**Hand-over after the visit to the transfer-machine builder**

They need a totally enclosed industrial AC servo motor for the belt-driven indexing axes of their machines, 1,000 a year.

**Ratings:** 39 N m lasting at standstill, 100 N m for a few seconds, 3,350 rpm, and 9.6 kW at that speed. The belt pulls sideways with 1,500 N, 30 mm in front of the mounting face. The load has an inertia of 0.10 kg m² at the shaft, and their controls stay steady only up to five times the motor's own. The axis needs no holding when power is off.

**Drive, already in their cabinet:** 460 V three-phase PWM, 23 A lasting, 59 A for seconds. It reads a resolver (7 V, 10 kHz) and has a 24 V enable loop that the motor must open before its winding overheats. The cables come from above and end in bayonet plugs, shell size 32 for power and 20 for feedback.

**Mounting:** IEC flange FF215, with a 180 j6 pilot and four 15 mm holes on a 215 mm circle. The M12 screws go in from the motor's side. Shaft end 32 k6 x 58 mm, key 10 x 8, M8 thread in the end.

**Room:** 520 mm behind the mounting face, 225 mm wide, 175 mm above the shaft's axis, cable plugs not counted. At most 70 kg, hung from a crane for fitting.

**Surroundings:** a hall at up to 40 °C, with coolant mist and fine chips. IP65.

**Our means:** we wind, press, turn, mill, grind, weld, paint and assemble in house. Around us we have foundries for sand, gravity and pressure casting, extruders, forges, sheet-metal and laser shops, moulders of plastic and rubber, sinterers, heat treaters, platers, and the usual trade in magnets, bearings, connectors and fasteners.

# The design

## What the ratings ask for

- **Standstill:** 39 N m at 23 A needs 1.7 N m/A with the motor hot. 100 N m then takes 100 / 1.7 = 59 A, which is the drive's limit.
- **Full speed:** 3,350 rpm is 351 rad/s, so 9.6 kW is 27 N m, or 16 A.
- **Belt:** 1,500 N at 30 mm before the flange.
- **Inertia:** 0.10 / 5 = 0.020 kg m² at least.

The hard case is standstill, when all the heat comes from the copper and a fan on the shaft would stand still.

## Layout: heat, length and the way to the screws

| Choice | Taken | Rejected | Why it loses |
|---|---|---|---|
| Cooling | fins alone | fan on the shaft | gives no air at standstill, where 39 N m must last |
| Body | square, with notched corners | round | to clear M12 heads (18 mm across) it can be 2 x (107.5 - 9) = 197 mm wide, 620 mm round; the notched square has about 760 mm before any groove is cut |
| Magnets | ferrite | neodymium | twice the gap field halves the stack, and inertia falls to about 0.013 kg m², under the 0.020 needed |
| Rotor | three sections of 88 mm | two, or four | at equal loading two give 26 N m; four make the motor 455 + 88 = 543 mm long, over the 520 |
| Conductors per slot | 14 | 12, or 16 | 12 need 23 x 14/12 = 27 A; 16 induce 430 x 16/14 = 491 V, over the supply |
| Housing | extruded | cast, drawn along the axis | with 1° of draft, even parted at mid-length, a groove closes by 5.6 mm, and it is only 5 mm wide |

Nine grooves a side, 5 mm wide at a pitch of 10, bring the outline to about 1.3 m. Their floors follow the round stator, which leaves about 6 mm of wall. The corner notches run the whole length, so a long hex key reaches each mounting screw. On the housing, the notch floor lies 107.5 - 97 = 10.5 mm from the screw's axis.

## Stator: between the drive's volts and its amps

The core is 175 mm outside, 112 inside and 265 long, with 36 slots for four poles. Each slot holds 14 conductors of five 1.12 mm wires, 4.9 mm² together, so a phase has 84 turns. With an estimated 6.2 mWb a pole, the cold motor induces 4.44 x 111.7 Hz x 84 x 0.96 x 0.0062 x √3 = 430 V at full speed.

At 23 A the copper carries 4.7 A/mm². Its 9.2 kg then give off about 550 W hot. In the worst standstill position one phase carries 23 x √2 = 32.5 A and makes two thirds of that heat. I estimate 130 °C in the winding, still to be tested there. A bimetal switch on the end turns opens the enable loop at 140 °C.

## Holding a steel core in hot aluminium

The core is 0.08 mm larger than its bore. Aluminium outgrows steel by about 0.002 mm per kelvin on 175 mm, so this fit alone opens near 60 °C. Core and housing are therefore joined at 150 °C with heat-conducting epoxy, which fills the hot gap and cures there. On cooling, the housing grips as if the fit were about 0.26 mm.

Two 6 x 6 x 70 keys secure it. Peak torque puts 100 / 0.0875 = 1,140 N on them, under 5 MPa. A shoulder stops the core in front, and two cone-point screws wedge it from behind.

## Rotor: crowned magnets under a glass band

Three steel hubs are shrunk on the shaft. Six rows of four ferrite arcs are bonded on them, each row turned by a sixth of a slot pitch against cogging. A magnet of 153 g pulls outward with 0.153 x 0.049 x 351² = 920 N, or 0.34 MPa on its bond. A 0.5 mm glass band also holds it and leaves an air gap of 1 mm. The arcs are 10.5 mm thick in the middle, and their crown smooths the field. The edges keep 8 mm, because peak current attacks them first.

Hubs with the shaft inside give 0.012 kg m², magnets 0.009, rings, band and the rest 0.002: together about 0.023.

## Shaft and bearings under the belt

The bearings' centres are 351 mm apart and the belt pulls 56.5 mm before the front one. The front bearing carries 1,500 x (351 + 56.5) / 351 = 1,740 N, and about 1,840 N with half the rotor. A 6308 rated at about 41 kN lasts (41 / 1.84)³ = 11,000 million turns, or 55,000 h at full speed, before grease ageing.

The front bearing locates the shaft. If the rear one did, unequal growth would move the belt pulley. The 6306 behind slides in its seat against a 200 N wave spring.

At the step from 32 to 40 mm the belt bends the shaft by 1,500 x 39.65 mm = 59 N m, or 18 MPa. With 100 N m of torque the combined stress is 33 MPa. Even a notch factor of 3 makes that only 100 MPa, and C45 bears about 250 in reversed bending.

Both bearings sit in steel rings shrunk 0.15 mm tight into the shields. Set straight into aluminium, a 90 mm outer ring would gain 0.08 mm of play over 80 K and creep.

## Pieces and how each is made

At 1,000 a year a permanent mould and a stamping die are sensible, and simple round parts come from the lathe.

| Piece | Material | Process | What it asks of the shape |
|---|---|---|---|
| Housing | aluminium 6063-T6 | extruded, sawn, bored, broached | one section from end to end |
| Shields, cover | aluminium A356 | gravity die cast, machined | 1° and 2° draft, 1.5 mm stock on turned faces |
| Laminations | M400-50A, 0.5 mm | stamped | notches for four weld seams |
| Slot liners, wedges | polyester (PET) faced with aramid | die cut, liners bent hot | constant thickness |
| Shaft | C45 | turned, milled, seats ground | centres in both ends |
| Hubs | S355 | turned from tube | short bores |
| Balance rings | stainless 303 | turned | non-magnetic |
| Bearing seats | C45 | turned | bore sized last, in the shield |
| Retainer | S235 | laser cut, tapped | flat |
| Cleats | 11SMnPb30 | turned | round |
| Gaskets | nitrile | die cut | flat |
| Plate, tag | aluminium 5052, brass | laser cut | flat |

Bought, among others: magnets, wire, band, bearings, shaft seal, resolver, receptacles, thermal switch, eyebolts, keys and fasteners.

## Keeping mist out and leads apart

Sealant fills both housing seams. Gaskets 2 mm thick lie in recesses 1.6 deep, so they are squeezed 20% while the screws clamp metal on metal. Copper rings seal the six face screws, which pass into the inside. A plugged M6 port on top of the front shield opens into the end-turn room and serves for a leak test.

Phase leads run from the power receptacle round the rear room and through a grommet in the web. Resolver wires take the other side. An earth lead ends on a bare boss.

## Assembly and service

1. Weld the stack, then line, wind, lace and varnish it.
2. Bond the stator into the housing from the rear.
3. Build, balance and magnetise the rotor; fit its bearings and the front shield. Six screws from the front draw the retainer against the bearing.
4. Guide the rotor in and tighten eight M8 bolts. This joint carries the housing and all that is fixed to it; the rear one has four.
5. Fit rear shield, resolver, receptacles, cover and shaft seal.

The cover's four screws open the way to the resolver. The shaft seal comes out from the front.

## Check against the brief

| Target | Verdict |
|---|---|
| 39 N m lasting, 23 A | to be tested; 130 °C estimated |
| 100 N m peak | to be tested; 59 A calculated, with nothing to spare, so saturation of the teeth must be worked out first |
| 3,350 rpm, 9.6 kW | to be tested; 430 V induced cold, under 460. The winding's drop under load and the drive's highest output are still to be worked out; if they don't fit, the drive must weaken the field |
| Motor inertia 0.020 kg m² | met, about 0.023 |
| Belt pull 1,500 N | met, by the stresses and bearing life above, except that the bearing maker must work out the grease's life |
| 520 mm behind the face | met, 455 |
| 225 mm wide | met, 201 over the plate's pins |
| 175 mm above the axis | met, 134 over the eyebolts |
| 70 kg, crane | met, 62 kg. Slings from one hook pull the two eyes aslant, and plain eyebolts bear their 140 kg only straight up. So these are collared eyebolts to DIN 580, tightened down on seats milled flat. With slings 45° from upright each carries 62 / 2 / cos 45° = 44 kg, and may carry 95. The land between the last groove and the corner notch is 20.5 mm wide and just holds their 20 mm collars. An eye that stops out of line with the other gets a shim of up to 0.6 mm under its collar |
| Flange, shaft end, plugs, resolver | met in nominal size and rating; the pilot's j6 must be held in turning, and the builder must give the plugs' contact layout |
| Enable loop opens in time | to be tested; set to 140 °C, and the switch lies across the end turns of all three phases, but it lags a fast overload, so the drive must limit the time at 59 A |
| IP65 | to be tested |
| No holding without power | met, no brake fitted |

These weak spots stay open:

- The winding runs an estimated 10 K below its switch, so a hot hall with a poorly conducting machine frame may trip it. Then the stack must grow, within 520 mm, 70 kg and the drive's 460 V.
- Peak current puts an estimated 373 kA/m on the magnets' edges, and the grade bears 400. Ferrite is weaker when cold, so peak torque from a cold start needs a test at the hall's lowest temperature, which the builder must name. If the edges lose field, they need a grade of higher coercivity.
- Nitrile gaskets are near their limit if the shields pass 100 °C; hydrogenated nitrile must then replace them.
- The bonded stator can't be taken out; a burnt winding costs the housing too. Ask the builder if that suits his repairs.

design.py (build123d, millimetres) builds the pieces and their assembly, and ends with product, the parts list, where each made piece names the folder of its shop programs. Its other words: bodies: what moves as one, the first standing still; joins: how the copies of a body hold; joints: a tree, each at 0 in the pose drawn; cables: drawn only; order: each copy with the way it comes from, and how far; show: about six seconds of the product at work; stands: false if it is held, hung or bolted down; mounted: what a wall, door or bench holds; in_place: wound, tied or threaded where it sits; yearly: how many are made in a year; spec: the ratings, loads, sizes and flows of such a product; drives: what moves each axis; tools: tool points with their payload; tolerances: datums, sizes and fits that matter, by piece. Part 1 of 2:

FILE: design.py
"""Brushless AC servo motor: 460 V, 39 N m, 3350 rpm, ferrite rotor, resolver, no brake.

Round pieces are built about Z, which runs from the flange to the rear, with Y up and X to the side of the rating plate.
A name that ends in _AT is a station: millimetres behind the flange's face.
"""

import math
from functools import cache

from build123d import *


# Outside
HOUSING_W = 199
AXIS_HEIGHT = HOUSING_W / 2
FLANGE_W, FLANGE_R, FLANGE_T = 198, 28, 20
FRONT_SEAM_AT, REAR_SEAM_AT = 48, 366
HOUSING_L = REAR_SEAM_AT - FRONT_SEAM_AT
REAR_L = 69
NOTCH_INSET, NOTCH_FLOOR, NOTCH_R = 36.5, 2.5, 10  # corner notch: its walls from the sides, its floor under the half width
GROOVES, GROOVE_PITCH, GROOVE_W, GROOVE_R, FIN_R = 9, 10, 5, 2, 1.2
GROOVE_FLOOR_R = 94  # the floors follow the stator
FRONT_GROOVE_AT = 21
EDGE_BREAK = 0.4  # on cut edges that a hand meets
SCALLOP_AT, SCALLOP_D = 30, (21, 27)  # room for the driver of a mounting screw, at its start and at the seam
PORT_AT, PORT_LAND, PORT_DEEP, PORT_THREAD_DEEP = 28, 7, 18, 9  # a plugged port on top of the front shield

# Standard faces: IEC 60072 flange FF215, shaft end 32 k6, key DIN 6885 A
MOUNT_CIRCLE, MOUNT_D = 215, 15
PILOT_D, PILOT_H, PILOT_BORE, RECESS_AT = 180, 4, 166, -2
RELIEF_W, RELIEF_DEEP = 2.5, 0.4
SHAFT_END_D, SHAFT_END_L = 32, 58
KEY_W, KEY_H, KEY_L, KEYWAY_DEEP, KEY_AT = 10, 8, 50, 5, -30  # on the far side
KEYWAY_TIGHT = 0.02  # P9
END_THREAD_DEEP, CENTRE_D = 20, (10, 6)  # M8 and a 60 degree centre in front, a centre behind

# Screws: pitch, tap drill and clearance hole of each metric size
PITCH = {3: 0.5, 4: 0.7, 5: 0.8, 6: 1, 8: 1.25, 12: 1.75}
TAP_DRILL = {3: 2.5, 4: 3.3, 5: 4.2, 6: 5, 8: 6.8}
CLEAR = {3: 3.4, 4: 4.5, 5: 5.5, 8: 9}
CAP_HEAD = {4: (7, 4, 3), 5: (8.5, 5, 4), 8: (13, 8, 6)}  # ISO 4762: diameter, height, key
PAN_HEAD = {3: (5.6, 2.4), 4: (8, 3.1), 5: (9.5, 3.7)}  # ISO 7045: diameter, height
BOLT_CIRCLE, BOLT_L, BOLT_GRIP, BOLT_THREAD_DEEP = 206, 55, 39, 20
FRONT_BOLT_ANGLES, FRONT_BOLT_SINK_D = [corner + side for corner in (45, 135, 225, 315) for side in (-15, 15)], 15
REAR_BOLT_ANGLES, REAR_BOLT_SINK_D = [31, 149, 211, 329], 14
FACE_SCREW_CIRCLE, FACE_SCREW_ANGLES, FACE_SCREW_L = 116, range(30, 360, 60), 40
FACE_SINK_D, FACE_SINK_DEEP = 10, 7
SEALING_RING = (5.2, 9, 1)  # DIN 7603 A under each face screw: bore, outside, thickness
SPRING_WASHER, SPRING_WASHER_T = {3: (3.2, 7), 4: (4.3, 9), 5: (5.3, 10)}, 0.5  # DIN 137, pressed flat
DOWEL_XY, DOWEL_D, DOWEL_L, DOWEL_IN, DOWEL_TIGHT, DOWEL_PLAY = (55, -79), 4, 12, 7, 0.02, 0.5

# Castings
DRAFT, CORE_DRAFT, CAST_R, ROOT_R, STOCK = 1, 2, 3, 2, 1.5
REGISTER_D, REGISTER_DEEP, SPIGOT_L, SPIGOT_PLAY = 177, 6, 4, 0.08
SEALANT_D, SEALANT_T = 192, 0.4
FRONT_ROOM_D, FRONT_WEB_AT, FRONT_HUB_D = 170, 9, 114
FACE_BOSS_D, RIB_T, RIB_AT = 15, 6, 30
REAR_WEB = (17, 25)  # its two faces, behind the rear seam
REAR_HUB_D, REAR_HUB, REAR_ROOM_D = 92, (2, 36), 164
WINDOW_R, WINDOW_W, WINDOW_L, WINDOW_ANGLE, GROMMET_T = 65, 25, 38, -24, 1.2  # the leads' way through the web
EARTH_R, EARTH_ANGLE, EARTH_BOSS_D, EARTH_THREAD_DEEP = 60, -80, 14, 10
COVER_D, COVER_H, COVER_WALL = 190, 20, 5
COVER_SCREW_CIRCLE, COVER_SCREW_ANGLES, COVER_SCREW_L = 175, range(45, 360, 90), 25
COVER_BOSS_D, COVER_SINK_D, COVER_SINK_DEEP, COVER_THREAD_DEEP = 18, 9.5, 5.5, 13
GASKET_T, GASKET_RECESS = 2, 1.6  # each gasket is squeezed 20% in a recess, and the screws clamp metal on metal
COVER_RECESS_D, COVER_GASKET_D = 186, 185

# Stator
CORE_D, CORE_BORE, CORE_AT, CORE_SHRINK = 175, 112, 80, 0.08
LAMINATIONS, LAMINATION_T = 530, 0.5
CORE_L = LAMINATIONS * LAMINATION_T
SLOTS, TOOTH_W, SLOT_MOUTH, SLOT_FROM, SLOT_TO, SLOT_R = 36, 3.2, 2.5, 57.5, 77, 3
WELD_NOTCH_W, WELD_NOTCH_DEEP, WELD_NOTCH_R, WELD_NOTCH_ANGLES = 6.4, 2, 1, range(45, 360, 90)
CORE_KEY_ANGLES, CORE_KEY_AT, CORE_KEY_W, CORE_KEY_L = (35, 215), 300, 6, 70  # two opposite keys DIN 6885 A, each behind a tooth, clock the core in the housing and secure it
CORE_KEYWAY_DEEP, CORE_KEYWAY_R, CORE_KEY_TOP_PLAY = 2.5, 0.3, 0.3
CORE_KEYWAY_W = CORE_KEY_W + 0.1  # the core slides freely over the keys, and its epoxy fills this play
CORE_KEY_FROM = CORE_D / 2 - CORE_KEYWAY_DEEP + CORE_KEY_TOP_PLAY
HOUSING_KEYWAY_W, HOUSING_KEYWAY_TO = CORE_KEY_W - KEYWAY_TIGHT, CORE_KEY_FROM + CORE_KEY_W
CORE_SCREW_ANGLES, CORE_SCREW_L, CORE_SCREW_TIP = (225, 315), 12, 1.5  # ISO 4027; their cones bear on the core's rear edge and wedge it against its stop
CORE_SCREW_BEHIND = 2  # from the core's rear face to their axes
CORE_SCREW_FROM = CORE_D / 2 - WELD_NOTCH_DEEP - (CORE_SCREW_BEHIND - CORE_SCREW_TIP / 2)
STOP_D = 172  # the housing's bore in front of the core, whose shoulder stops it
LINER_T, LINER_CUFF, WEDGE_T = 0.3, 3, 1
POLES, END_TURN, END_NECK = 4, 32, 5
TIER_FROM, TIER_W, TIER_EDGE, PAPER_T = 59, 7, 1.5, 0.5
CORD_W, CORD_T, STITCHES = 1.5, 0.8, 18
LEAD_ANGLE, SWITCH_ANGLE, STAR_ANGLE = -20, -29, 175
SWITCH = (20, 7, 4)
STAR = (21, 8, 3)

# Rotor
HUBS, HUB_L, HUB_D, HUB_BORE, PRESS = 3, 88, 88, 45, 0.08
RING_T, COLLAR_D = 8, 52
MAGNET_ROWS, MAGNET_T, MAGNET_EDGE, MAGNET_ARC, MAGNET_CROWN = 6, 10.5, 8, 80, 50
MAGNET_L = HUBS * HUB_L / MAGNET_ROWS
ROTOR_D = HUB_D + 2 * MAGNET_T
BAND_T, BAND_LAP = 0.5, 4
SHAFT_L_BEHIND = 440

# Bearings and seal
FRONT_BEARING, FRONT_BEARING_AT = (40, 90, 23), 15  # 6308: bore, outside, width
REAR_BEARING, REAR_BEARING_AT = (30, 72, 19), REAR_SEAM_AT + REAR_HUB[0]  # 6306
FRONT_SEAT_D, FRONT_SEAT_LIP_D, REAR_SEAT_D, REAR_SEAT_LIP_D, SEAT_LIP_T = 100, 80, 80, 60, 2
SEAT_SHRINK, JOURNAL_OVER = 0.15, 0.012
FRONT_SEAT_PLAY, REAR_SEAT_PLAY = 0, 0.01  # H6, and G6 for the ring that slides; each bore is sized last, after its seat is shrunk into the shield
RETAINER_AT, RETAINER_D, RETAINER_T = FRONT_BEARING_AT + FRONT_BEARING[2], 132, 6
HUB_FACE_AT = RETAINER_AT - 0.15  # the outer ring stands proud of hub and seat, so the retainer clamps it
REAR_SHOULDER_D, STUB_SHOULDER_D = 38, 24
CIRCLIP_T, CIRCLIP_GROOVE_D, CIRCLIP_GROOVE_W, CIRCLIP_EDGE = 1.75, 37.5, 1.85, 4  # DIN 471
WAVE_OD, WAVE_ID, WAVE_T, WAVE_H = 71.6, 61.5, 0.8, 3
SEAL_OD, SEAL_W, SEAL_LIP_D, SEAL_LIP_T = 45, 7, 42, 3
SEAL_OVER, SEAL_LIP_IN = 0.25, 0.3  # ISO 6194 oversize of the case, and the lips' bite on the shaft
SEAL_BACK_AT = RECESS_AT + SEAL_W

# Resolver, size 21
RESOLVER_D, RESOLVER_L, RESOLVER_PILOT, RESOLVER_FLANGE_D, RESOLVER_FLANGE_T = 52, 26, 8, 57, 2
RESOLVER_BORE, RESOLVER_ROTOR_D, RESOLVER_GAP = 17, 33, 0.4
RESOLVER_AT = REAR_SEAM_AT + REAR_HUB[1] - RESOLVER_PILOT
CLEAT_R, CLEAT_ANGLES, CLEAT_D, CLEAT_FOOT_D, CLEAT_FOOT_H, CLEAT_T = 33, (60, 180, 300), 13, 8, 1.85, 3
CLEAT_THREAD_DEEP = 8
RESOLVER_KEY_W, RESOLVER_KEY_L, RESOLVER_KEYWAY_DEEP, RESOLVER_KEY_AT = 4, 16, 2.5, RESOLVER_AT + 12
WASHER_T = 2.5

# Receptacles: place across, flange, screw square, screw, shell, rear body
RECEPTACLE_Z, PAD_Y, PAD_STOCK = 39, 98.5, 2  # behind the rear seam, above the axis
POWER = dict(x=27, flange=56, square=44.5, screw=4, shell=47, body=38)
FEEDBACK = dict(x=-31, flange=40, square=30, screw=3, shell=31, body=22)
RECEPTACLE_T, RECEPTACLE_H, RECEPTACLE_WALL, INSERT_FACE, INSERT_BACK = 5, 24, 2, 8, 12
RECEPTACLE_PLAY, RECEPTACLE_HOLE_FLOOR, RECEPTACLE_THREAD_DEEP = 2, 62, 10
RING_GASKET_W, RING_GASKET_ROOM, RING_GASKET_PLAY = 3.5, 2, 0.4  # the ring under a receptacle, and its room to spread inward
POWER_CONTACT, SIGNAL_CONTACT, CONTACT_TAIL, CONTACT_GRIP = (3.6, 5.6), (1.6, 3), 16, 0.3  # sizes 8 and 16: pin, body
POWER_PINS = [(-8, 6), (8, -6), (8, 6), (-8, -6)]  # U, V, W, earth
SWITCH_PINS, BRAKE_PINS = [(-2.5, -14.5), (2.5, -14.5)], [(-2.5, 14.5), (2.5, 14.5)]  # 24 V, set well apart from the phases; the brake's pair is spare
RESOLVER_PINS, SPARE_PINS = [(x, y) for y in (4, -4) for x in (4.6, 0, -4.6)], [(x, 0) for x in (-6.9, -2.3, 2.3, 6.9)]

# Eyebolts and plates
EYE_AT, EYE_X, EYE_THREAD_DEEP = 202, 52.75, 16  # in the middle of the land between the last groove and the corner notch
EYE_OD, EYE_ID, EYE_HEIGHT, EYE_IN, EYE_COLLAR_D, EYE_COLLAR_H = 36, 20, 36, 13, 20, 6  # DIN 580 M8
EYE_SEAT_D, EYE_SEAT_DEEP = 22, 1.5  # milled below the land's rounded edges, so the whole collar bears
PLATE_AT, PLATE, PLATE_PINS, PLATE_T = 320, (70, 108), (62, 98), 0.8
TAG_AT, TAG_Y, TAG, TAG_PINS = 249, 48.5, (50, 12), 41
PIN_D, PIN_L, PIN_HOLE, PIN_DEEP = 2, 5, 2.6, 5
LABEL_Z, LABEL_L, LABEL_H, LABEL_T = 36, 46, 26, 0.2


def polar(radius, angle):
    return radius * math.cos(math.radians(angle)), radius * math.sin(math.radians(angle))


def circle_points(diameter, angles):
    return [polar(diameter / 2, angle) for angle in angles]


def square_points(width, height):
    return [(sx * width / 2, sy * height / 2) for sx, sy in ((1, 1), (-1, 1), (-1, -1), (1, -1))]


def slope(angle, length):
    return length * math.tan(math.radians(angle))


def drill_depth(size, thread_depth):
    """A blind hole is drilled three pitches deeper than its thread."""
    return thread_depth + 3 * PITCH[size]


def front_face(z):
    """Turns a hole or screw to work from the front, at z."""
    return Location((0, 0, z), (180, 0, 0))


def from_front(points, z):
    return [Location((x, y, 0)) * front_face(z) for x, y in points]


def from_rear(points, z):
    return [Location((x, y, z)) for x, y in points]


def from_top(x, y, z):
    return Location((x, y, z), (-90, 0, 0))


def from_side(y, z, x=HOUSING_W / 2):
    return Location((x, y, z), (0, 90, 0))


def outline(corners, plane=Plane.XY):
    """A sketch through corners (x, y) or (x, y, radius)."""
    with BuildSketch(plane) as sketch:
        Polygon(*[corner[:2] for corner in corners], align=None)
        for radius in {corner[2] for corner in corners if len(corner) > 2}:
            spots = [Vector(corner[:2]) for corner in corners if corner[2:] == (radius,)]
            fillet([v for v in vertices() if any((Vector(v) - spot).length < 1e-6 for spot in spots)], radius)
    return sketch.sketch


def section(corners):
    """Half a section through Z, by corners (r, z), to revolve."""
    return outline(corners, Plane.XZ)


def tube_section(bore, outside, length, lead_in=0.5):
    r, big, c = bore / 2, outside / 2, lead_in
    return [(r + c, 0), (big - c, 0), (big, c), (big, length - c), (big - c, length), (r + c, length), (r, length - c), (r, c)]


# ---------------------------------------------------------------- frame

GROOVE_XS = [(k - (GROOVES - 1) / 2) * GROOVE_PITCH for k in range(GROOVES)]


def groove_floor(x):
    return round(math.sqrt(GROOVE_FLOOR_R**2 - x**2), 1)


def body_corners(width, finned, inset=0):
    """The body's section: a square with a notch in each corner, and grooves in the sides that finned turns the top to. inset is what draft takes off."""
    half = width / 2 - inset
    wall = half - NOTCH_INSET
    knee = (half - NOTCH_FLOOR) * math.sqrt(2) - wall
    notch = [(half, wall, FIN_R), (knee, wall, NOTCH_R), (wall, knee, NOTCH_R), (wall, half, FIN_R)]
    fins = []
    for x in reversed(GROOVE_XS):
        right, left, floor = x + GROOVE_W / 2 + inset, x - GROOVE_W / 2 - inset, groove_floor(x) - inset
        fins += [(right, half, FIN_R), (right, floor, GROOVE_R), (left, floor, GROOVE_R), (left, half, FIN_R)]
    corners = []
    for turn in (0, 90, 180, 270):
        c, s = polar(1, turn)
        corners += [(x * c - y * s, x * s + y * c, r) for x, y, r in notch + (fins if turn in finned else [])]
    return corners


HOUSING_CORNERS = body_corners(HOUSING_W, (0, 90, 180, 270))
STOP_Z = CORE_AT - FRONT_SEAM_AT
REGISTER = [(SEALANT_D / 2, 0), (SEALANT_D / 2, SEALANT_T), (REGISTER_D / 2 + 0.5, SEALANT_T), (REGISTER_D / 2, SEALANT_T + 0.5), (REGISTER_D / 2, REGISTER_DEEP)]
HOUSING_FRONT_BORE = [*REGISTER, (STOP_D / 2, REGISTER_DEEP), (STOP_D / 2, STOP_Z)]
HOUSING_REAR_BORE = [*REGISTER, (CORE_D / 2, REGISTER_DEEP + 3)]  # from the rear end; the taper leads the core in
FRONT_BOLTS = circle_points(BOLT_CIRCLE, FRONT_BOLT_ANGLES)
REAR_BOLTS = circle_points(BOLT_CIRCLE, REAR_BOLT_ANGLES)
EYES = [(x, EYE_AT - FRONT_SEAM_AT) for x in (EYE_X, -EYE_X)]  # x, z on the housing's top
EYE_SEAT_Y = HOUSING_W / 2 - EYE_SEAT_DEEP
PLATE_HOLES = square_points(*PLATE_PINS)
TAG_HOLES = [(side * TAG_PINS / 2, 0) for side in (1, -1)]
SIDE_PINS = [(y, PLATE_AT - FRONT_SEAM_AT - x) for x, y in PLATE_HOLES] + [(TAG_Y, TAG_AT - FRONT_SEAM_AT - x) for x, _ in TAG_HOLES]  # y, z
NOTCH_FLOOR_R = HOUSING_W / 2 - NOTCH_FLOOR
CORE_SCREWS = [(angle, STOP_Z + CORE_L + CORE_SCREW_BEHIND) for angle in CORE_SCREW_ANGLES]


def core_screw_places(radius):
    return [Rot(0, 0, angle) * from_side(0, z, radius) for angle, z in CORE_SCREWS]


def make_housing():
    """The ends of its fins, lands and notches are broken on the mill; they are drawn square"""
    bore = [(0, 0), *HOUSING_FRONT_BORE, (CORE_D / 2, STOP_Z), *[(r, HOUSING_L - z) for r, z in reversed(HOUSING_REAR_BORE)], (0, HOUSING_L)]
    with BuildPart() as housing:
        extrude(outline(HOUSING_CORNERS), amount=HOUSING_L)
        revolve(section(bore), axis=Axis.Z, mode=Mode.SUBTRACT)
        with BuildSketch():
            Rectangle(2 * HOUSING_KEYWAY_TO, HOUSING_KEYWAY_W, rotation=CORE_KEY_ANGLES[0])
        extrude(amount=HOUSING_L, mode=Mode.SUBTRACT)  # both keyways
        with Locations(*from_front(FRONT_BOLTS, 0), *from_rear(REAR_BOLTS, HOUSING_L)):
            CounterBoreHole(TAP_DRILL[8] / 2, 4, BOLT_THREAD_DEEP, drill_depth(8, BOLT_THREAD_DEEP))
        with Locations(*from_front([DOWEL_XY], 0), *from_rear([DOWEL_XY], HOUSING_L)):
            Hole((DOWEL_D - DOWEL_TIGHT) / 2, DOWEL_IN + 1)
        with Locations(*[from_top(x, HOUSING_W / 2, z) for x, z in EYES]):
            Hole(EYE_SEAT_D / 2, EYE_SEAT_DEEP)
        with Locations(*[from_top(x, EYE_SEAT_Y, z) for x, z in EYES]):
            CounterBoreHole(TAP_DRILL[8] / 2, 4, EYE_THREAD_DEEP, drill_depth(8, EYE_THREAD_DEEP))
        with Locations(*[from_side(y, z) for y, z in SIDE_PINS]):
            Hole(PIN_D / 2, PIN_DEEP)
        with Locations(*core_screw_places(NOTCH_FLOOR_R)):
            Hole(3, CORE_SCREW_L)  # M6
    return housing.part


MOUNT_HOLES = circle_points(MOUNT_CIRCLE, range(45, 360, 90))
FACE_SCREWS = circle_points(FACE_SCREW_CIRCLE, FACE_SCREW_ANGLES)
SPIGOT_R = (REGISTER_D - SPIGOT_PLAY) / 2
FRONT_SEAT_AT = FRONT_BEARING_AT - SEAT_LIP_T
SPIGOT_END_AT = FRONT_SEAM_AT + SPIGOT_L
# The turned faces of the front shield, as (r, z) from the outside in
FRONT_PILOT = [(PILOT_D / 2, 0), (PILOT_D / 2, 0.5 - PILOT_H), (PILOT_D / 2 - 0.5, -PILOT_H)]
FRONT_RECESS = [
    (PILOT_BORE / 2 + EDGE_BREAK, -PILOT_H), (PILOT_BORE / 2, EDGE_BREAK - PILOT_H), (PILOT_BORE / 2, RECESS_AT),
    (SEAL_OD / 2 + 0.4, RECESS_AT), (SEAL_OD / 2, RECESS_AT + 1), (SEAL_OD / 2, SEAL_BACK_AT), (SEAL_LIP_D / 2, SEAL_BACK_AT),
]
FRONT_SPIGOT = [(SPIGOT_R, FRONT_SEAM_AT), (SPIGOT_R, SPIGOT_END_AT - 0.8), (SPIGOT_R - 0.8, SPIGOT_END_AT)]
FRONT_BORE = [
    (FRONT_SEAT_D / 2 + 0.5, HUB_FACE_AT), (FRONT_SEAT_D / 2, HUB_FACE_AT - 0.5), (FRONT_SEAT_D / 2, FRONT_SEAT_AT), (FRONT_SEAT_LIP_D / 2, FRONT_SEAT_AT),
    (FRONT_SEAT_LIP_D / 2, SEAL_BACK_AT + SEAL_LIP_T), (SEAL_LIP_D / 2, SEAL_BACK_AT + SEAL_LIP_T), (SEAL_LIP_D / 2, SEAL_BACK_AT),
]


def cast_ring(radius, root, tip):
    """The stock from which a spigot is turned, with a fillet at its root."""
    foot, under = radius + STOCK + 0.3, root - math.copysign(1, tip - root)
    return section([(0, under), (foot + 2, under), (foot + 2, root), (foot, root, STOCK), (radius + STOCK, tip), (0, tip)])


@cache
def front_groove(x, start):
    """A groove in the front shield's top, round at its front end, with draft on its flanks and floor."""
    end = SPIGOT_END_AT
    run = end - start
    narrow = GROOVE_W / 2 - slope(DRAFT, run)
    floor = Plane(from_top(x, groove_floor(x), end) * Rot(CORE_DRAFT, 0, 0))
    with BuildPart() as groove:
        with BuildSketch(floor):
            with BuildLine():
                Polyline((-narrow, run - narrow), (-GROOVE_W / 2, 0), (GROOVE_W / 2, 0), (narrow, run - narrow))
                ThreePointArc((narrow, run - narrow), (0, run), (-narrow, run - narrow))
            make_face()
        extrude(amount=FLANGE_W / 2 + 1 - groove_floor(x))
        fillet(groove.faces().sort_by(Axis.Y)[0].edges().sort_by(Axis.Z)[:-1], 1.5)
    return groove.part


@cache
def front_shield_casting():
    """As it leaves the die, which parts at the flange's back."""
    back, top, hub_top = FRONT_SEAM_AT + STOCK, SPIGOT_END_AT + STOCK, RETAINER_AT + STOCK
    room, hub, seat = FRONT_ROOM_D / 2, FRONT_HUB_D / 2, FRONT_SEAT_D / 2 - STOCK
    ring, floor = PILOT_H + STOCK, SEAL_BACK_AT + SEAL_LIP_T + STOCK
    # the middle groove on top stops short of the port
    grooves = [Rot(0, 0, turn) * front_groove(x, PORT_AT + PORT_LAND if (turn, x) == (0, 0) else FRONT_GROOVE_AT) for turn in (0, 90, 180, 270) for x in GROOVE_XS]
    with BuildPart() as casting:
        with BuildSketch(Plane.XY.offset(FLANGE_T)):
            RectangleRounded(FLANGE_W, FLANGE_W, FLANGE_R)
        extrude(amount=-(FLANGE_T + STOCK), taper=DRAFT)
        extrude(outline(body_corners(FLANGE_W, ()), Plane.XY.offset(FLANGE_T)), amount=back - FLANGE_T, taper=DRAFT)
        revolve(cast_ring(PILOT_D / 2, -STOCK, -ring), axis=Axis.Z)
        revolve(cast_ring(SPIGOT_R, back, top), axis=Axis.Z)
        # the room for the end turns, round the bearing's hub
        revolve(section([
            (room, top), (room - slope(CORE_DRAFT, top - FRONT_WEB_AT), FRONT_WEB_AT, CAST_R), (hub + slope(CORE_DRAFT, hub_top - FRONT_WEB_AT), FRONT_WEB_AT, CAST_R),
            (hub, hub_top), (seat, hub_top), (seat - 1, FRONT_SEAT_AT + STOCK, STOCK), (FRONT_SEAT_LIP_D / 2 - STOCK, FRONT_SEAT_AT + STOCK), (FRONT_SEAT_LIP_D / 2 - 3, floor),
            (SEAL_LIP_D / 2 - STOCK, floor), (SEAL_LIP_D / 2 - 2.5, -ring), (0, -ring), (0, top),
        ]), axis=Axis.Z, mode=Mode.SUBTRACT)
        with Locations(*from_rear(FACE_SCREWS, FRONT_WEB_AT)):
            Cone(FACE_BOSS_D / 2 + 1, FACE_BOSS_D / 2, hub_top - FRONT_WEB_AT, align=(Align.CENTER, Align.CENTER, Align.MIN))
        fillet(casting.edges(Select.NEW).filter_by(lambda edge: edge.center().Z < hub_top - 1), ROOT_R)
        with BuildSketch(Plane.XY.offset(FRONT_WEB_AT)):
            with PolarLocations((room + hub) / 2, len(FACE_SCREWS)):
                Rectangle(room - hub + 4, RIB_T)
        extrude(amount=RIB_AT - FRONT_WEB_AT, taper=CORE_DRAFT)
        fillet(casting.edges(Select.NEW), ROOT_R)
        add(grooves, mode=Mode.SUBTRACT)
        with Locations(*from_rear(MOUNT_HOLES, SCALLOP_AT)):
            Cone(SCALLOP_D[0] / 2, SCALLOP_D[1] / 2, back - SCALLOP_AT, align=(Align.CENTER, Align.CENTER, Align.MIN), mode=Mode.SUBTRACT)
    return casting.part


def make_front_shield():
    far, inner = FLANGE_W, FACE_SCREW_CIRCLE / 2 + FACE_BOSS_D
    with BuildPart() as shield:
        add(front_shield_casting())
        revolve(section([(far, -10), (far, 0), *FRONT_PILOT, *FRONT_RECESS, (0, SEAL_BACK_AT), (0, -10)]), axis=Axis.Z, mode=Mode.SUBTRACT)
        revolve(section([(far, 60), (far, FRONT_SEAM_AT), *FRONT_SPIGOT, (inner, SPIGOT_END_AT), (inner, HUB_FACE_AT), *FRONT_BORE, (0, SEAL_BACK_AT), (0, 60)]), axis=Axis.Z, mode=Mode.SUBTRACT)
        with BuildSketch():
            Circle(PILOT_D / 2 + RELIEF_W)
            Circle(PILOT_D / 2, mode=Mode.SUBTRACT)
        extrude(amount=RELIEF_DEEP, mode=Mode.SUBTRACT)
        with Locations(*from_front(MOUNT_HOLES, 0)):
            Hole(MOUNT_D / 2, FLANGE_T + 1)
        with Locations(*from_front(FRONT_BOLTS, 0)):
            CounterBoreHole(CLEAR[8] / 2, FRONT_BOLT_SINK_D / 2, FRONT_SEAM_AT - BOLT_GRIP)
        with Locations(*from_front(FACE_SCREWS, RECESS_AT)):
            CounterBoreHole(CLEAR[5] / 2, FACE_SINK_D / 2, FACE_SINK_DEEP)
        flange, recess = (shield.faces().filter_by(Plane.XY).filter_by_position(Axis.Z, z - 0.01, z + 0.01) for z in (0, RECESS_AT))
        rims = flange.edges().filter_by(lambda edge: math.hypot(*tuple(edge @ 0)[:2]) > PILOT_D / 2 + RELIEF_W + 1)
        mouths = recess.edges().filter_by(lambda edge: abs(edge.radius - FACE_SINK_D / 2) < 0.01)
        chamfer(rims + mouths, EDGE_BREAK)
        with Locations(*from_rear([DOWEL_XY], FRONT_SEAM_AT)):
            Hole((DOWEL_D + DOWEL_PLAY) / 2, DOWEL_IN)
        with Locations(from_top(0, FLANGE_W / 2, PORT_AT)):
            CounterBoreHole(TAP_DRILL[6] / 2, 3, PORT_THREAD_DEEP, PORT_DEEP)
    return shield.part


REAR_SEAT_L = REAR_BEARING[2] + WAVE_H + SEAT_LIP_T
REAR_SPIGOT = [(SPIGOT_R, 0), (SPIGOT_R, 0.8 - SPIGOT_L), (SPIGOT_R - 0.8, -SPIGOT_L)]
REAR_BORE = [
    (REAR_SEAT_D / 2 + 0.5, REAR_HUB[0]), (REAR_SEAT_D / 2, REAR_HUB[0] + 0.5), (REAR_SEAT_D / 2, REAR_HUB[0] + REAR_SEAT_L),
    (RESOLVER_D / 2, REAR_HUB[0] + REAR_SEAT_L), (RESOLVER_D / 2, REAR_HUB[1]),
]
COVER_SCREWS = circle_points(COVER_SCREW_CIRCLE, COVER_SCREW_ANGLES)
CLEATS = circle_points(2 * CLEAT_R, CLEAT_ANGLES)
EARTH_XY = polar(EARTH_R, EARTH_ANGLE)


def receptacle_screws(kind):
    return square_points(kind["square"], kind["square"])


def window(z, more=0):
    with BuildSketch(Plane.XY.offset(z)) as sketch:
        with PolarLocations(WINDOW_R, 1, WINDOW_ANGLE):
            SlotOverall(WINDOW_L + 2 * more, WINDOW_W + 2 * more, rotation=90)
    return sketch.sketch


def receptacle_seat(kind):
    """Diameters of the hole, the gasket's bore and outside, and the gasket's recess."""
    hole = kind["body"] + RECEPTACLE_PLAY
    bore = hole + 2 * RING_GASKET_ROOM
    outside = bore + 2 * RING_GASKET_W
    return hole, bore, outside, outside + RING_GASKET_PLAY


@cache
def rear_shield_casting():
    """As it leaves the die, which parts at the web's front face. Its top has no grooves and carries stock for the receptacles' pad."""
    parting, web = REAR_WEB
    front, back, hub_front, hub_back = -SPIGOT_L - STOCK, REAR_L + STOCK, REAR_HUB[0] - STOCK, REAR_HUB[1] + STOCK
    room, rear_room, hub = FRONT_ROOM_D / 2, REAR_ROOM_D / 2, REAR_HUB_D / 2
    seat, seat_floor, pilot = REAR_SEAT_D / 2 - STOCK, REAR_HUB[0] + REAR_SEAT_L - STOCK, RESOLVER_D / 2 - STOCK
    sections = []
    for z in (-STOCK, parting, back):
        corners = body_corners(FLANGE_W, (90, 180, 270), slope(DRAFT, abs(z - parting)))
        top = max(y for _, y, _ in corners)
        sections.append(outline([(x, y + PAD_STOCK if y > top - 0.01 else y, r) for x, y, r in corners], Plane.XY.offset(z)))
    with BuildPart() as casting:
        loft(sections, ruled=True)
        revolve(cast_ring(SPIGOT_R, -STOCK, front), axis=Axis.Z)
        # the room for the end turns, and the bearing's bore
        revolve(section([
            (0, front), (room, front), (room - slope(CORE_DRAFT, parting - front), parting, CAST_R), (hub + 0.5, parting, CAST_R), (hub, hub_front),
            (seat, hub_front), (seat - 1, seat_floor, STOCK), (pilot, seat_floor), (pilot - 0.5, hub_back), (0, hub_back),
        ]), axis=Axis.Z, mode=Mode.SUBTRACT)
        # the room for the resolver and the leads
        revolve(section([
            (0, back), (0, hub_back), (hub, hub_back), (hub + 0.5, web, CAST_R), (rear_room - slope(CORE_DRAFT, back - web), web, 2), (rear_room, back),
        ]), axis=Axis.Z, mode=Mode.SUBTRACT)
        with Locations((*EARTH_XY, web)):
            Cone(EARTH_BOSS_D / 2 + 0.5, EARTH_BOSS_D / 2, hub_back - web, align=(Align.CENTER, Align.CENTER, Align.MIN))
        fillet(casting.edges().filter_by(GeomType.CIRCLE).filter_by(lambda edge: (edge.arc_center - Vector(*EARTH_XY, web)).length < 0.01), ROOT_R)
        extrude(window(web), amount=parting - web, taper=CORE_DRAFT, mode=Mode.SUBTRACT)
    return casting.part


def make_rear_shield():
    far, inner = FLANGE_W, EARTH_R + EARTH_BOSS_D
    with BuildPart() as shield:
        add(rear_shield_casting())
        revolve(section([
            (far, -10), (far, 0), *REAR_SPIGOT, (inner, -SPIGOT_L), (inner, REAR_HUB[0]), *REAR_BORE,
            (inner, REAR_HUB[1]), (inner, REAR_L), (far, REAR_L), (far, REAR_L + 10), (0, REAR_L + 10), (0, -10),
        ]), axis=Axis.Z, mode=Mode.SUBTRACT)
        split(bisect_by=Plane(from_top(0, PAD_Y, 0)), keep=Keep.BOTTOM)
        for kind in (POWER, FEEDBACK):
            with Locations(from_top(kind["x"], PAD_Y, RECEPTACLE_Z)):
                hole, _, _, recess = receptacle_seat(kind)
                CounterBoreHole(hole / 2, recess / 2, GASKET_RECESS, PAD_Y - RECEPTACLE_HOLE_FLOOR)
                with Locations(*receptacle_screws(kind)):
                    size = kind["screw"]
                    CounterBoreHole(TAP_DRILL[size] / 2, size / 2, RECEPTACLE_THREAD_DEEP, drill_depth(size, RECEPTACLE_THREAD_DEEP))
        with Locations(*from_rear(REAR_BOLTS, REAR_L)):
            CounterBoreHole(CLEAR[8] / 2, REAR_BOLT_SINK_D / 2, REAR_L - BOLT_GRIP)
        with Locations(*from_rear(COVER_SCREWS, REAR_L)):
            CounterBoreHole(TAP_DRILL[5] / 2, 2.5, COVER_THREAD_DEEP, drill_depth(5, COVER_THREAD_DEEP))
        with Locations(*from_rear(CLEATS, REAR_HUB[1])):
            CounterBoreHole(TAP_DRILL[4] / 2, 2, CLEAT_THREAD_DEEP, drill_depth(4, CLEAT_THREAD_DEEP))
        with Locations(*from_rear([EARTH_XY], REAR_HUB[1])):
            CounterBoreHole(TAP_DRILL[5] / 2, 2.5, EARTH_THREAD_DEEP, drill_depth(5, EARTH_THREAD_DEEP))
        with Locations(*from_front([DOWEL_XY], 0)):
            Hole((DOWEL_D + DOWEL_PLAY) / 2, DOWEL_IN)
    return shield.part


def cover_room(z=0):
    """The cover's hollow at the height z above its rim, between the four bosses."""
    with BuildSketch(Plane.XY.offset(z)) as room:
        Circle(COVER_D / 2 - COVER_WALL - 1 - slope(CORE_DRAFT, z))
        with Locations(*COVER_SCREWS):
            Circle(COVER_BOSS_D / 2 + slope(CORE_DRAFT, z), mode=Mode.SUBTRACT)
        fillet(vertices().filter_by(lambda v: abs(v.Y) > 1), 2 * CAST_R)
    return room.sketch


@cache
def cover_casting():
    """As it leaves the die, which parts at the rim."""
    rim = COVER_D / 2
    with BuildPart() as casting:
        revolve(section([(0, -STOCK), (rim, -STOCK), (rim - slope(CORE_DRAFT, COVER_H), COVER_H, 2), (0, COVER_H)]), axis=Axis.Z)
        loft([cover_room(-STOCK), cover_room(COVER_H - COVER_WALL)], ruled=True, mode=Mode.SUBTRACT)
        fillet(casting.faces().filter_by(Plane.XY).sort_by(Axis.Z)[1].edges(), CAST_R)
    return casting.part


def make_cover():
    with BuildPart() as cover:
        add(cover_casting())
        split(bisect_by=Plane.XY)
        chamfer(cover.faces().sort_by(Axis.Z)[0].outer_wire().edges(), EDGE_BREAK)
        with Locations(front_face(0)):
            Hole(COVER_RECESS_D / 2, GASKET_RECESS)
        with Locations(*from_rear(COVER_SCREWS, COVER_H)):
            CounterBoreHole(CLEAR[5] / 2, COVER_SINK_D / 2, COVER_SINK_DEEP)
        chamfer([edge for mouth in cover.faces().sort_by(Axis.Z)[-1].inner_wires() for edge in mouth.edges()], EDGE_BREAK)
    return cover.part


def make_cover_gasket():
    with BuildPart() as gasket:
        with BuildSketch():
            Circle(COVER_GASKET_D / 2)
            add(cover_room(), mode=Mode.SUBTRACT)
            with Locations(*COVER_SCREWS):
                Circle(CLEAR[5] / 2, mode=Mode.SUBTRACT)
        extrude(amount=GASKET_T)
    return gasket.part


def make_sealant():
    with BuildPart() as sealant:
        with BuildSketch():
            Circle(SEALANT_D / 2 - 0.2)
            Circle(REGISTER_D / 2 + 0.5, mode=Mode.SUBTRACT)
            with Locations(DOWEL_XY):
                Circle(DOWEL_D / 2 + 0.2, mode=Mode.SUBTRACT)
        extrude(amount=SEALANT_T)
    return sealant.part


def seat_section(bearing, play, outside, lip, depth):
    """A steel cup for a bearing's outer ring, from its mouth at z = 0."""
    r, big, length = (bearing[1] + play) / 2, (outside + SEAT_SHRINK) / 2, depth + SEAT_LIP_T
    return [(big, 0), (big, length - 1), (big - 0.6, length), (lip / 2, length), (lip / 2, depth), (r, depth), (r, 0.5), (r + 0.5, 0)]


FRONT_SEAT = seat_section(FRONT_BEARING, FRONT_SEAT_PLAY, FRONT_SEAT_D, FRONT_SEAT_LIP_D, HUB_FACE_AT - FRONT_BEARING_AT)
REAR_SEAT = seat_section(REAR_BEARING, REAR_SEAT_PLAY, REAR_SEAT_D, REAR_SEAT_LIP_D, REAR_BEARING[2] + WAVE_H)


def make_front_seat():
    with BuildPart() as seat:
        revolve(section(FRONT_SEAT), axis=Axis.Z)
    return seat.part


def make_rear_seat():
    with BuildPart() as seat:
        revolve(section(REAR_SEAT), axis=Axis.Z)
    return seat.part


def make_retainer():
    with BuildPart() as retainer:
        with BuildSketch():
            Circle(RETAINER_D / 2)
            Circle(FRONT_SEAT_LIP_D / 2, mode=Mode.SUBTRACT)
            with Locations(*FACE_SCREWS):
                Circle(2.5, mode=Mode.SUBTRACT)  # M5
        extrude(amount=RETAINER_T)
    return retainer.part


# ---------------------------------------------------------------- stator

SLOT_PITCH = 360 / SLOTS


def slot_half_width(x, inset=0):
    """The teeth have parallel flanks, so a slot widens outward."""
    return slope(SLOT_PITCH / 2, x) - (TOOTH_W / 2 + inset) / math.cos(math.radians(SLOT_PITCH / 2))


def slot_corners(start, inset=0):
    """A slot that lies along +X, from start outward, inside a lining of thickness inset."""
    end = SLOT_TO - inset
    near, far = slot_half_width(start, inset), slot_half_width(end, inset)
    return [(start, -near), (end, -far, SLOT_R - inset), (end, far, SLOT_R - inset), (start, near)]


SLOT_CORNERS = [(CORE_BORE / 2 - 1, -SLOT_MOUTH / 2), (SLOT_FROM, -SLOT_MOUTH / 2), *slot_corners(SLOT_FROM), (SLOT_FROM, SLOT_MOUTH / 2), (CORE_BORE / 2 - 1, SLOT_MOUTH / 2)]
LINER_L = CORE_L + 2 * LINER_CUFF
WEDGE_W = round(2 * slot_half_width(SLOT_FROM, LINER_T), 1)
TIERS = [TIER_FROM + k * (TIER_W + PAPER_T) for k in range(3)]  # inner radius of each phase's end turns
TIER_TO = TIERS[-1] + TIER_W


def make_lamination():
    with BuildPart() as lamination:
        with BuildSketch():
            Circle((CORE_D + CORE_SHRINK) / 2)
            Circle(CORE_BORE / 2, mode=Mode.SUBTRACT)
            slot = outline(SLOT_CORNERS)
            with PolarLocations(0, SLOTS):
                add(slot, mode=Mode.SUBTRACT)
            with PolarLocations(CORE_D / 2, len(WELD_NOTCH_ANGLES), WELD_NOTCH_ANGLES[0]):
                RectangleRounded(2 * WELD_NOTCH_DEEP, WELD_NOTCH_W, WELD_NOTCH_R, mode=Mode.SUBTRACT)
            with PolarLocations(CORE_D / 2, len(CORE_KEY_ANGLES), CORE_KEY_ANGLES[0]):
                RectangleRounded(2 * CORE_KEYWAY_DEEP, CORE_KEYWAY_W, CORE_KEYWAY_R, mode=Mode.SUBTRACT)
        extrude(amount=LAMINATION_T)
    return lamination.part


def make_slot_liner():
    with BuildPart() as liner:
        with BuildSketch():
            add(outline(slot_corners(SLOT_FROM)))
            add(outline(slot_corners(SLOT_FROM - 1, LINER_T)), mode=Mode.SUBTRACT)
        extrude(amount=LINER_L)
    return liner.part


def make_slot_wedge():
    with BuildPart() as wedge:
        with BuildSketch():
            Rectangle(LINER_L, WEDGE_W)
        extrude(amount=WEDGE_T)
    return wedge.part


def phase_slots(phase):
    """Three slots under each pole; the phases follow in the order U, W, V."""
    belt = SLOTS // POLES // 3
    return [pole * SLOTS // POLES + 2 * phase % 3 * belt + k for pole in range(POLES) for k in range(belt)]


def make_winding(phase):
    """Twelve coil sides, and their end turns in one tier; z = 0 is the middle of the core."""
    # Four concentric groups in series, each a coil of 14 turns inside one of 7; neighbours share a pole's middle slot, so its wires part evenly both ways.
    # They fill 48% of their slots with copper, and their end turns are pressed to shape in dies; they are drawn as one solid
    inner, start = TIERS[phase], SLOT_FROM + WEDGE_T
    cuff, neck, end = LINER_L / 2 + 1, CORE_L / 2 + END_NECK, CORE_L / 2 + END_TURN
    with BuildPart() as side:
        extrude(outline(slot_corners(start, LINER_T)), amount=cuff, both=True)
        for way in (1, -1):
            rise = [(start, cuff), (SLOT_TO - 1, cuff), (inner + TIER_W - 1, neck), (inner + TIER_W - 1, neck + 2), (inner + 1, neck + 2), (inner + 1, neck)]
            extrude(section([(r, way * z) for r, z in rise]), amount=WEDGE_W / 2 - 0.5, both=True)
    with BuildPart() as winding:
        with Locations(*[Rot(0, 0, slot * SLOT_PITCH) for slot in phase_slots(phase)]):
            add(side.part)
        with BuildSketch(Plane.XZ):
            with Locations(*[(inner + TIER_W / 2, way * (neck + end) / 2) for way in (1, -1)]):
                Rectangle(TIER_W, end - neck)
            chamfer(vertices(), TIER_EDGE)
        revolve(axis=Axis.Z)
    return winding.part


def make_phase_paper(phase):
    with BuildPart() as paper:
        with BuildSketch():
            Circle(TIERS[phase] + TIER_W + PAPER_T)
            Circle(TIERS[phase] + TIER_W, mode=Mode.SUBTRACT)
        extrude(amount=END_TURN - END_NECK)
    return paper.part


def make_lacing():
    """A stitch round the end turns over every second tooth, and the cord that runs on from one to the next."""
    width, height = TIER_TO - TIER_FROM, END_TURN - END_NECK
    with BuildPart() as stitch:
        with BuildSketch(Plane.XZ):
            with Locations((TIER_FROM + width / 2, height / 2)):
                RectangleRounded(width + 2 * CORD_T, height + 2 * CORD_T, TIER_EDGE + CORD_T)
                RectangleRounded(width, height, TIER_EDGE, mode=Mode.SUBTRACT)
        extrude(amount=CORD_W / 2, both=True)
    with BuildPart() as lacing:
        with PolarLocations(0, STITCHES, SLOT_PITCH / 2):
            add(stitch.part)
        with BuildSketch(Plane.XZ):
            with Locations((TIER_TO + CORD_T / 2, height / 2)):
                Rectangle(CORD_T - 0.2, CORD_W)
        revolve(axis=Axis.Z)
    return lacing.part


def make_capsule(size):
    """The thermal switch, or the sleeved star point."""
    with BuildPart() as capsule:
        Box(*size, align=(Align.CENTER, Align.CENTER, Align.MIN))
        fillet(capsule.edges().filter_by(Axis.X), 1)
    return capsule.part


# ---------------------------------------------------------------- rotor

COLLAR_END_AT = CORE_AT - RING_T
HUBS_END_AT = CORE_AT + HUBS * HUB_L
CIRCLIP_GROOVE_AT = FRONT_BEARING_AT - CIRCLIP_GROOVE_W
STUB_END_AT = RESOLVER_AT + RESOLVER_L - 1
# Each step of the shaft: diameter, the station where it ends, and the chamfer at its free edge
SHAFT_STEPS = [
    (SHAFT_END_D + JOURNAL_OVER, CIRCLIP_GROOVE_AT - CIRCLIP_EDGE + 0.5, 1),
    (FRONT_BEARING[0] + JOURNAL_OVER, RETAINER_AT, 0.5),
    (COLLAR_D, COLLAR_END_AT, 0.5),
    (HUB_BORE + PRESS, HUBS_END_AT + RING_T + 2, 1),
    (REAR_SHOULDER_D, REAR_BEARING_AT, 0.5),
    (REAR_BEARING[0] + JOURNAL_OVER, REAR_BEARING_AT + REAR_BEARING[2] + 1, 0.8),
    (STUB_SHOULDER_D, RESOLVER_AT, 0.5),
    (RESOLVER_BORE - 0.02, STUB_END_AT, 0.5),
    (12, SHAFT_L_BEHIND, 1.2),  # M12
]


def shaft_profile():
    """(r, z) from the shaft's end to its rear; the steps rise to the collar and fall behind it."""
    points, start, collar = [], -SHAFT_END_L, [d for d, _, _ in SHAFT_STEPS].index(COLLAR_D)
    for k, (d, end, c) in enumerate(SHAFT_STEPS):
        points += [(d / 2 - c, start), (d / 2, start + c)] if k <= collar else [(d / 2, start)]
        points += [(d / 2, end - c), (d / 2 - c, end)] if k >= collar else [(d / 2, end)]
        start = end
    return points


def make_shaft():
    front, rear = (d / 2 for d in CENTRE_D)
    with BuildPart() as shaft:
        revolve(section([(0, -SHAFT_END_L + slope(60, front)), (front, -SHAFT_END_L), *shaft_profile(), (rear, SHAFT_L_BEHIND), (0, SHAFT_L_BEHIND - slope(60, rear))]), axis=Axis.Z)
        with BuildSketch(Plane.XY.offset(CIRCLIP_GROOVE_AT)):
            Circle(COLLAR_D / 2)
            Circle(CIRCLIP_GROOVE_D / 2, mode=Mode.SUBTRACT)
        extrude(amount=CIRCLIP_GROOVE_W, mode=Mode.SUBTRACT)
        with Locations(front_face(-SHAFT_END_L)):
            CounterBoreHole(TAP_DRILL[8] / 2, 4, END_THREAD_DEEP, drill_depth(8, END_THREAD_DEEP))
        for seat, length, width in ((KEY_SEAT, KEY_L, KEY_W), (RESOLVER_KEY_SEAT, RESOLVER_KEY_L, RESOLVER_KEY_W)):
            with BuildSketch(Plane(seat)):
                SlotOverall(length, width - KEYWAY_TIGHT)
            extrude(amount=width, mode=Mode.SUBTRACT)
    return shaft.part


KEY_SEAT = Location((KEYWAY_DEEP - SHAFT_END_D / 2, 0, KEY_AT), (0, -90, 0))
RESOLVER_KEY_SEAT = Location((RESOLVER_KEYWAY_DEEP - RESOLVER_BORE / 2, 0, RESOLVER_KEY_AT), (0, -90, 0))
HUB = tube_section(HUB_BORE, HUB_D, HUB_L, 0.8)
BALANCE_RING = tube_section(HUB_BORE, ROTOR_D, RING_T, 0.8)


def make_rotor_hub():
    with BuildPart() as hub:
        revolve(section(HUB), axis=Axis.Z)
    return hub.part


def make_balance_ring():
    with BuildPart() as ring:
        revolve(section(BALANCE_RING), axis=Axis.Z)
    return ring.part


def make_magnet():
    """A crowned ferrite arc; its edges stay thick enough to keep their field at peak current."""
    inner, outer, edge, crown = HUB_D / 2, ROTOR_D / 2, MAGNET_ARC / 2, MAGNET_CROWN / 2
    with BuildPart() as magnet:
        with BuildSketch():
            with BuildLine():
                CenterArc((0, 0), inner, -edge, 2 * edge)
                CenterArc((0, 0), outer, -crown, 2 * crown)
                for way in (1, -1):
                    TangentArc(polar(outer, way * crown), polar(inner + MAGNET_EDGE, way * edge), tangent=polar(1, way * (crown + 90)))
                    Line(polar(inner + MAGNET_EDGE, way * edge), polar(inner, way * edge))
            make_face()
        extrude(amount=MAGNET_L)
    return magnet.part


def make_band():
    with BuildPart() as band:
        with BuildSketch():
            Circle(ROTOR_D / 2 + BAND_T)
            Circle(ROTOR_D / 2, mode=Mode.SUBTRACT)
        extrude(amount=HUBS * HUB_L + 2 * BAND_LAP)
    return band.part


# ---------------------------------------------------------------- bearings, seal, resolver

def bearing_radii(size):
    """The inner ring's land, the outer ring's land, the balls' pitch circle and a ball."""
    bore, outside, _ = size
    height = (outside - bore) / 2
    return bore / 2 + 0.32 * height, outside / 2 - 0.28 * height, bore / 2 + height / 2, 0.3 * height


def make_bearing_inner(size):
    (bore, _, width), (land, _, pitch, ball) = size, bearing_radii(size)
    with BuildPart() as ring:
        revolve(section([(bore / 2, 0, 1.2), (land, 0), (land, width), (bore / 2, width, 1.2)]), axis=Axis.Z)
        with Locations((0, 0, width / 2)):
            Torus(pitch, ball + 0.02, mode=Mode.SUBTRACT)  # raceway
    return ring.part


def make_bearing_outer(size):
    """The outer ring; the path of the balls and both seals, sunk below its faces, are one solid with it"""
    (_, outside, width), (inner, land, pitch, ball) = size, bearing_radii(size)
    big, lip = outside / 2, inner + 0.03
    with BuildPart() as ring:
        revolve(section([(lip, 0.5), (land, 0.5), (land, 0), (big, 0, 1.2), (big, width, 1.2), (land, width), (land, width - 0.5), (lip, width - 0.5)]), axis=Axis.Z)
        with Locations((0, 0, width / 2)):
            Torus(pitch, ball)
    return ring.part


def make_circlip():
    inner, back, lug, lug_w, gap, hole = CIRCLIP_GROOVE_D / 2, 4.4, 6, 5, 5.6, 2.5
    across = (gap + lug_w) / 2
    down = math.sqrt((inner + lug - hole) ** 2 - across**2)
    with BuildPart() as circlip:
        with BuildSketch():
            with Locations((0, 0.2 * back)):
                Circle(inner + 0.8 * back)
            with Locations((-across, -0.6 * inner), (across, -0.6 * inner)):
                Rectangle(lug_w, inner + lug, align=(Align.CENTER, Align.MAX))
            Circle(inner + lug, mode=Mode.INTERSECT)
            Circle(inner, mode=Mode.SUBTRACT)
            Rectangle(gap, inner + 2 * lug, align=(Align.CENTER, Align.MAX), mode=Mode.SUBTRACT)
            with Locations((-across, -down), (across, -down)):
                Circle(hole / 2, mode=Mode.SUBTRACT)
        extrude(amount=CIRCLIP_T)
    return circlip.part


def make_wave_spring():
    """Three waves, at its working height."""
    wave = (WAVE_H - WAVE_T) / 2
    rims = [Edge.make_spline([(*polar(d / 2, a), wave + polar(wave, 3 * a)[0]) for a in range(0, 360, 10)], periodic=True) for d in (WAVE_ID, WAVE_OD)]
    with BuildPart() as spring:
        extrude(Face.make_surface_from_curves(*rims), amount=WAVE_T, dir=(0, 0, 1))
    return spring.part


def make_shaft_seal():
    """The air side is z = 0: a case, a dust lip, and the sealing lip under its garter spring."""
    r, big = SHAFT_END_D / 2 - SEAL_LIP_IN, (SEAL_OD + SEAL_OVER) / 2
    case = [(big, 0), (big, SEAL_W - 0.7), (big - 0.5, SEAL_W), (big - 1.8, SEAL_W), (big - 1.8, 2)]
    lips = [(r + 2.1, 2), (r + 1.8, 3), (r + 2.8, 4.6), (r + 2.5, 6.2), (r + 1.6, 6.6), (r, 5), (r + 1.2, 2), (r, 0.7), (r, 0.3), (r + 1.5, 0.6), (r + 3.5, 0.6), (r + 3.5, 0)]
    with BuildPart() as seal:
        revolve(section(case + lips), axis=Axis.Z)
    return seal.part


def make_key(length, width, height):
    with BuildPart() as key:
        with BuildSketch():
            SlotOverall(length, width)
        extrude(amount=height)
        chamfer(key.faces().filter_by(Plane.XY).edges(), 0.05 * width)
    return key.part


def make_resolver_stator():
    r, big, flange = RESOLVER_ROTOR_D / 2 + RESOLVER_GAP, RESOLVER_D / 2 - 0.015, RESOLVER_FLANGE_D / 2
    back = RESOLVER_PILOT + RESOLVER_FLANGE_T
    with BuildPart() as stator:
        revolve(section([(r, 0), (big - 0.5, 0), (big, 0.5), (big, RESOLVER_PILOT), (flange, RESOLVER_PILOT), (flange, back), (big, back), (big, RESOLVER_L, 1), (r, RESOLVER_L)]), axis=Axis.Z)
    return stator.part

def make_resolver_rotor():
    with BuildPart() as rotor:
        revolve(section(tube_section(RESOLVER_BORE, RESOLVER_ROTOR_D, RESOLVER_L)), axis=Axis.Z)
        with BuildSketch():
            Rectangle(RESOLVER_BORE / 2 - RESOLVER_KEYWAY_DEEP + RESOLVER_KEY_W + 0.3, RESOLVER_KEY_W + 0.03, align=(Align.MAX, Align.CENTER))
        extrude(amount=RESOLVER_L, mode=Mode.SUBTRACT)
    return rotor.part


# The cleat's head is z = 0; its foot is a little lower than the resolver's flange, so that the head grips
CLEAT = [(CLEAR[4] / 2, 0), (CLEAT_D / 2, 0), (CLEAT_D / 2, CLEAT_T), (CLEAT_FOOT_D / 2, CLEAT_T), (CLEAT_FOOT_D / 2, CLEAT_T + CLEAT_FOOT_H), (CLEAR[4] / 2, CLEAT_T + CLEAT_FOOT_H)]


def make_cleat():
    with BuildPart() as cleat:
        revolve(section(CLEAT), axis=Axis.Z)
    return cleat.part


# ---------------------------------------------------------------- receptacles, eyebolts, plates

def insert_flank(kind):
    """Where a receptacle's shell holds its insulator, as (r, z) from the top down."""
    face, body = kind["shell"] / 2 - RECEPTACLE_WALL, (kind["body"] - RECEPTACLE_WALL) / 2
    return [(face, INSERT_FACE), (face, RECEPTACLE_T), (body, RECEPTACLE_T), (body, -INSERT_BACK)]


def make_receptacle(kind):
    """The shell of a square-flanged bayonet receptacle; z = 0 is the flange's underside."""
    shell, wall = kind["shell"] / 2, RECEPTACLE_WALL
    with BuildPart() as receptacle:
        with BuildSketch():
            RectangleRounded(kind["flange"], kind["flange"], kind["screw"] + 1)
            with Locations(*receptacle_screws(kind)):
                Circle(CLEAR[kind["screw"]] / 2, mode=Mode.SUBTRACT)
        extrude(amount=RECEPTACLE_T)
        revolve(section([
            (0, -INSERT_BACK), (kind["body"] / 2, -INSERT_BACK, 0.5), (kind["body"] / 2, 0), (shell + 1, 0), (shell + 1, 11), (shell, 12),
            (shell, RECEPTACLE_H - 0.6), (shell - 0.6, RECEPTACLE_H), (0, RECEPTACLE_H),
        ]), axis=Axis.Z)
        revolve(section([(0, RECEPTACLE_H), (shell - wall, RECEPTACLE_H), *insert_flank(kind)[1:], (0, -INSERT_BACK)]), axis=Axis.Z, mode=Mode.SUBTRACT)
        with Locations((0, 0, RECEPTACLE_H - 6)):
            with PolarLocations(shell, 3, 50):
                Cylinder(1.5, 3, rotation=(0, 90, 0))  # bayonet studs
        with Locations((0, -shell + wall, INSERT_FACE)):
            Box(2.5, 2, RECEPTACLE_H - INSERT_FACE - 2, align=(Align.CENTER, Align.CENTER, Align.MIN))  # the plug's key
    return receptacle.part


def make_insert(kind, contacts):
    """The rubber insulator that grips the contacts."""
    with BuildPart() as insert:
        revolve(section([(0, INSERT_FACE), *insert_flank(kind), (0, -INSERT_BACK)]), axis=Axis.Z)
        for (_, body), pins in contacts:
            with Locations(*pins):
                Hole((body - CONTACT_GRIP) / 2)
    return insert.part


def make_contact(size):
    pin, body = (d / 2 for d in size)
    tip = RECEPTACLE_H - 3
    with BuildPart() as contact:
        revolve(section([(0, -CONTACT_TAIL), (body, -CONTACT_TAIL), (body, INSERT_FACE), (pin, INSERT_FACE), (pin, tip, 0.8 * pin), (0, tip)]), axis=Axis.Z)
    return contact.part


def make_receptacle_gasket(kind):
    _, bore, outside, _ = receptacle_seat(kind)
    return make_washer(bore, outside, GASKET_T)


def make_grommet():
    """Edge trim round the leads' window, in the rear shield's coordinates."""
    front, back = REAR_WEB
    with BuildPart() as grommet:
        extrude(window(back), amount=front - back, taper=CORE_DRAFT)
        extrude(window(back, GROMMET_T), amount=GROMMET_T)
        extrude(window(front, GROMMET_T), amount=-GROMMET_T)
        extrude(window(front - GROMMET_T, -GROMMET_T), amount=back - front + 2 * GROMMET_T, mode=Mode.SUBTRACT)
    return grommet.part


TERMINAL_T, TERMINAL_BARREL, TERMINAL_REACH = 1, 5.6, 13.7


def make_earth_terminal():
    with BuildPart() as terminal:
        with BuildSketch():
            Circle(4.75)
            Rectangle(8, 4.7, align=(Align.MIN, Align.CENTER))
            Circle(2.65, mode=Mode.SUBTRACT)
        extrude(amount=TERMINAL_T)
        with BuildSketch(Plane.YZ.offset(7.5)):
            with Locations((0, TERMINAL_BARREL / 2)):
                Circle(TERMINAL_BARREL / 2)
                Circle(TERMINAL_BARREL / 2 - TERMINAL_T + 0.15, mode=Mode.SUBTRACT)
        extrude(amount=TERMINAL_REACH - 7.5)
    return terminal.part


def make_eyebolt():
    """A ring on a collar and an M8 shank. z = 0 is the collar's seat; the eye lies in XZ."""
    wire, ring, collar = (EYE_OD - EYE_ID) / 4, (EYE_OD + EYE_ID) / 4, EYE_COLLAR_D / 2
    with BuildPart() as eyebolt:
        # turned so that the collar's seam lies clear of the ring
        revolve(Rot(0, 0, 90) * section([*shank(8, EYE_IN), (collar, 0), (collar, EYE_COLLAR_H), (0, EYE_COLLAR_H)]), axis=Axis.Z)
        with Locations((0, 0, EYE_HEIGHT - EYE_OD / 2)):
            Torus(ring, wire, rotation=(90, 0, 0))
    return eyebolt.part


PLATE_R, TAG_R = 3, 4


def make_plate(size, radius, holes):
    with BuildPart() as plate:
        with BuildSketch():
            RectangleRounded(*size, radius)
            with Locations(*holes):
                Circle(PIN_HOLE / 2, mode=Mode.SUBTRACT)
        extrude(amount=PLATE_T)
    return plate.part


def make_rating_plate():
    return make_plate(PLATE, PLATE_R, PLATE_HOLES)


def make_tag():
    return make_plate(TAG, TAG_R, TAG_HOLES)


def make_power_gasket():
    return make_receptacle_gasket(POWER)


def make_feedback_gasket():
    return make_receptacle_gasket(FEEDBACK)
